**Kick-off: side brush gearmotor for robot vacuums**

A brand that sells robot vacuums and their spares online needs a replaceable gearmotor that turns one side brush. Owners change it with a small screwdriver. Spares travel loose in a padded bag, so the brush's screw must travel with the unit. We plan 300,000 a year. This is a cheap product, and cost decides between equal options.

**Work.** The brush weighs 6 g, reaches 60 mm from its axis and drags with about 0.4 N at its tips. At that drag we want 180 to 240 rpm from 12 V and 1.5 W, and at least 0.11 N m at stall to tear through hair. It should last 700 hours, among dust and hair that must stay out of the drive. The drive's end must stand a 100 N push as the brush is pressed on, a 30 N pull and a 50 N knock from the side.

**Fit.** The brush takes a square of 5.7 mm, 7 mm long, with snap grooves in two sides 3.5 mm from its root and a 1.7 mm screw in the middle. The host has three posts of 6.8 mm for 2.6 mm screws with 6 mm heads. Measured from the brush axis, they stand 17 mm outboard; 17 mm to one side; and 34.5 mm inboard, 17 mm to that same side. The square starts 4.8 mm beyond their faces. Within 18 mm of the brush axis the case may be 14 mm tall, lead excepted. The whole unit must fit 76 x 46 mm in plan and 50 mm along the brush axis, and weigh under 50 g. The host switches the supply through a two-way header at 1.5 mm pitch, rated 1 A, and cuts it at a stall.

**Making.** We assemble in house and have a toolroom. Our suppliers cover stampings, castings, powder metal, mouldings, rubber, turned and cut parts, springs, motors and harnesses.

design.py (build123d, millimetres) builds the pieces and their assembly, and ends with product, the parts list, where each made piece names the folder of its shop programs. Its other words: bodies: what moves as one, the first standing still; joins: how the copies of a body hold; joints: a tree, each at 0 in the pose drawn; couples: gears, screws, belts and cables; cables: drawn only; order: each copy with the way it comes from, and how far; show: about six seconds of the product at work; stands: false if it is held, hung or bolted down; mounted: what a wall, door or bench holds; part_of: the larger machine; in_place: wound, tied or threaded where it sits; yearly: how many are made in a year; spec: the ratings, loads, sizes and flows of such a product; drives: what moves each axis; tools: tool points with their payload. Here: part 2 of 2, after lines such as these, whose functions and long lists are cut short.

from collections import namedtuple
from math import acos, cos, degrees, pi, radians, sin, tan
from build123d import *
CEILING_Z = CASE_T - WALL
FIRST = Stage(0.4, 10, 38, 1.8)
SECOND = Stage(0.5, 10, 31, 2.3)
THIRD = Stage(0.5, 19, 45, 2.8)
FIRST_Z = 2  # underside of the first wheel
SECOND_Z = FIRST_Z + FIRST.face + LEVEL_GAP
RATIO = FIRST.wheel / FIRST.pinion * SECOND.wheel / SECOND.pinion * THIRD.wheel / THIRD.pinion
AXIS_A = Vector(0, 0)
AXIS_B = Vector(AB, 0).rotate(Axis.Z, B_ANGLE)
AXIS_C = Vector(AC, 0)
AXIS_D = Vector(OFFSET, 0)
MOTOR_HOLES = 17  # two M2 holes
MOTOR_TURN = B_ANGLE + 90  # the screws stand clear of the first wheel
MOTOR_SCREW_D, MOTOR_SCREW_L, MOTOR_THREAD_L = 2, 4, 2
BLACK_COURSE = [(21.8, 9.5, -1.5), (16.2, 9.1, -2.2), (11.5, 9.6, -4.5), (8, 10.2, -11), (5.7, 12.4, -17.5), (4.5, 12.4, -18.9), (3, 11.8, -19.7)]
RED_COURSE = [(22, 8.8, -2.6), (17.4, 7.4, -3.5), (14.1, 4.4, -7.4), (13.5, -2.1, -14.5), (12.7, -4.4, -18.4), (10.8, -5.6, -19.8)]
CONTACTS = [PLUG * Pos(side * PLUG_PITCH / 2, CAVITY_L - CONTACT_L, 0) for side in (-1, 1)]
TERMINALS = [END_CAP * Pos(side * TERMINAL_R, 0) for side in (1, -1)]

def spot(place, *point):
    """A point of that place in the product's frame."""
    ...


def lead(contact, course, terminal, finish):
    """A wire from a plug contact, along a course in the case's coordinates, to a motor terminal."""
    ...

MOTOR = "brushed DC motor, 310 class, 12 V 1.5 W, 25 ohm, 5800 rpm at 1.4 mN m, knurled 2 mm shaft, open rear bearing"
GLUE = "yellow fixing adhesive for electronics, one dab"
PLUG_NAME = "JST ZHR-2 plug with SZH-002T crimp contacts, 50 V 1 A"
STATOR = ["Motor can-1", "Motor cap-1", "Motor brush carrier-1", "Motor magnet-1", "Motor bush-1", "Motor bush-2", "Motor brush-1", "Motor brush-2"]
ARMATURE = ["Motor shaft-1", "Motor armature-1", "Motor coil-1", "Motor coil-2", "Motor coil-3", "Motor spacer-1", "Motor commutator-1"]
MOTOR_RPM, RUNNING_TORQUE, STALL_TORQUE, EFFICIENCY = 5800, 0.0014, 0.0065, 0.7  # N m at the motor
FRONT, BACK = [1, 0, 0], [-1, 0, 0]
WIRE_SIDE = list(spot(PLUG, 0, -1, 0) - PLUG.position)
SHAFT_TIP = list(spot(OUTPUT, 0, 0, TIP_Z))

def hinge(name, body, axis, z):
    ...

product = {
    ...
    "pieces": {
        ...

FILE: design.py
        "Motor can": {"bought": MOTOR, "material": "steel DC01", "finish": "zinc steel", "grams": 9,
                      "threads": [{"male": False, "d": MOTOR_SCREW_D, "pitch": 0.4, "from": list(p.position), "to": list(spot(p, 0, 0, -MOTOR_THREAD_L))}
                                  for p in PolarLocations(MOTOR_HOLES / 2, 2, MOTOR_TURN)]},
        "Motor cap": {"bought": MOTOR, "material": "steel DC01", "finish": "zinc steel", "grams": 2.7},
        "Motor brush carrier": {"bought": MOTOR, "material": "PA6", "finish": "#e8e0c0 plastic", "grams": 0.5},
        "Motor magnet": {"bought": MOTOR, "material": "ferrite", "finish": "#38383a paint", "grams": 6},
        "Motor bush": {"bought": MOTOR, "material": "sintered bronze", "finish": "bronze", "grams": 0.2},
        "Motor brush": {"bought": MOTOR, "material": "phosphor bronze", "finish": "brass", "grams": 0.06},
        "Motor shaft": {"bought": MOTOR, "material": "stainless steel 420", "finish": "stainless steel", "grams": 0.6},
        "Motor armature": {"bought": MOTOR, "material": "electrical steel M400-50A", "finish": "steel", "grams": 5},
        "Motor coil": {"bought": MOTOR, "material": "copper", "finish": "copper", "grams": 0.7},
        "Motor spacer": {"bought": MOTOR, "material": "brass C360", "finish": "brass", "grams": 0.25},
        "Motor commutator": {"bought": MOTOR, "material": "copper", "finish": "copper", "grams": 0.3},
        "Capacitor": {"bought": "ceramic disc capacitor 100 nF 50 V", "material": "ceramic", "finish": "#c98a3c paint", "grams": 0.1},
        "Solder joint": {"bought": "lead-free solder SAC305, one joint", "material": "tin", "finish": "tin", "grams": 0.03},
        "Glue dab": {"bought": GLUE, "material": "rubber CR", "finish": "#9a9150 plastic", "grams": 0.03},
        "Second glue dab": {"bought": GLUE, "material": "rubber CR", "finish": "#9a9150 plastic", "grams": 0.03},
        "Plug housing": {"bought": PLUG_NAME, "material": "PA6", "finish": "#e6e4de plastic", "grams": 0.05},
        "Plug contact": {"bought": PLUG_NAME, "material": "phosphor bronze", "finish": "tin", "grams": 0.02},
    },
    "bodies": {
        "case": ["Body-1", "Cover-1", "Felt ring-1", *STATOR],
        "rotor": [*ARMATURE, "Motor pinion-1"],
        "first gear": ["First gear-1"],
        "second gear": ["Second gear-1"],
        "output": ["Output wheel-1", "Thrust washer-1", "Brush screw-1"],  # the washer lies loose on the journal, and may slip on either face
    },
    "joins": [
        ["Gear pin-1", "Body-1", "press"],
        ["Gear pin-2", "Body-1", "press"],
        ["Motor pinion-1", "Motor shaft-1", "press"],
        ["Cover-1", "Body-1", "snap"],
        ["Felt ring-1", "Cover-1", "glue"],
        *[[f"Solder joint-{k}", other, "solder"] for k in (1, 2) for other in (f"Motor brush-{k}", "Capacitor-1")],
        ["Glue dab-1", "Motor cap-1", "glue"],
        ["Second glue dab-1", "Motor cap-1", "glue"],
    ],
    "joints": [
        hinge("brush", "output", AXIS_D, CEILING_Z),
        hinge("second gear", "second gear", AXIS_C, SECOND_Z + SECOND.face),
        hinge("first gear", "first gear", AXIS_B, FIRST_Z + FIRST.face),
        hinge("motor", "rotor", AXIS_A, 0),
    ],
    "couples": [
        {"follows": "second gear", "drive": "brush", "ratio": -THIRD.wheel / THIRD.pinion, "between": ["Second gear-1", "Output wheel-1"]},
        {"follows": "first gear", "drive": "second gear", "ratio": -SECOND.wheel / SECOND.pinion, "between": ["First gear-1", "Second gear-1"]},
        {"follows": "motor", "drive": "first gear", "ratio": -FIRST.wheel / FIRST.pinion, "between": ["Motor pinion-1", "First gear-1"]},
    ],
    "drives": [{"joint": "brush", "by": ["Motor can-1", "Motor shaft-1"], "rated": round(RUNNING_TORQUE * RATIO * EFFICIENCY, 4),
                "peak": round(STALL_TORQUE * RATIO * EFFICIENCY, 3), "speed": round(6 * MOTOR_RPM / RATIO), "brake": False}],
    "tools": [{"on": "Output wheel-1", "at": SHAFT_TIP, "payload_kg": 0.006}],
    # Supply: one rail, 12 V by pulse width from the host's 14.4 V pack, through the plug; 0.13 A running, 0.48 A stalled (plug 1 A, 28 AWG wire 1.4 A).
    # Motor: driven by the bridge on the host's main board, red wire to the plus terminal, black to the minus one, 100 nF across both.
    # There is no brake, encoder, sensor or stop button: the host cuts the rail at a stall, when it is lifted and when it is switched off.
    "cables": [
        lead(CONTACTS[0], RED_COURSE, TERMINALS[1], "#b0263a plastic"),
        lead(CONTACTS[1], BLACK_COURSE, TERMINALS[0], "#1a1414 plastic"),
    ],
    "order": [
        {"group": "plug", "steps": [  # each contact is first crimped to its wire
            {"put": ["Plug housing-1"]},
            {"put": ["Plug contact-1"], "from": WIRE_SIDE, "travel": 8},
            {"put": ["Plug contact-2"], "from": WIRE_SIDE, "travel": 8},
        ]},
        {"group": "motor", "steps": [
            {"put": STATOR + ARMATURE},
            {"put": ["Motor pinion-1"], "from": FRONT, "travel": 8},  # the motor hangs free; a 1.5 mm anvil pin backs the shaft's rear end through the end cap
            {"put": ["Capacitor-1"], "from": BACK, "travel": 8},
            {"put": ["@plug"], "from": BACK, "travel": 20},
            {"put": ["Solder joint-1", "Solder joint-2"], "in_place": "poured"},  # soldered with an iron, wire and capacitor together
            {"put": ["Glue dab-1", "Second glue dab-1"], "in_place": "poured"},  # dispensed from a nozzle
        ]},
        {"group": "cover", "steps": [
            {"put": ["Cover-1"]},
            {"put": ["Felt ring-1"], "from": BACK, "travel": 8},  # its sticky face goes against the cover
        ]},
        {"put": ["Body-1"]},
        {"put": ["Gear pin-1", "Gear pin-2"], "from": FRONT, "travel": 14},
        {"put": ["@motor"], "from": BACK, "travel": 16},
        {"put": ["Motor screw-1", "Motor screw-2"], "from": FRONT, "travel": 14},
        {"put": ["First gear-1"], "from": FRONT, "travel": 14},  # pins, teeth and bearings get plastic-safe grease
        {"put": ["Second gear-1"], "from": FRONT, "travel": 14},
        {"put": ["Output wheel-1"], "from": FRONT, "travel": 14},
        {"put": ["Thrust washer-1"], "from": FRONT, "travel": 14},
        {"put": ["@cover"], "from": FRONT, "travel": 20},
        {"put": ["Case screw-1", "Case screw-2"], "from": FRONT, "travel": 12},
        {"put": ["Brush screw-1"], "from": FRONT, "travel": 10},
    ],
    "show": [
        {"move": {"brush": -180}, "seconds": 1.5},
        {"move": {"brush": -1080}, "seconds": 4.5, "steady": True},
    ],
    "spec": {
        "grams": 41,
        "size": [44, None, None],
        "volts": 12,
        "watts": 1.5,
        "loads": [
            {"joint": "brush", "newton_metres": round(STALL_TORQUE * RATIO * EFFICIENCY, 3)},  # a stalled brush
            {"on": "Output wheel-1", "newtons": 100, "way": BACK, "at": SHAFT_TIP},  # a thumb presses the brush on
            {"on": "Output wheel-1", "newtons": 30, "way": FRONT, "at": SHAFT_TIP},  # the brush is pulled off its beads, or hair is tugged out
            {"on": "Output wheel-1", "newtons": 50, "way": [0, 0, 1], "at": SHAFT_TIP},  # the brush's hub strikes a door sill
        ],
    },
}
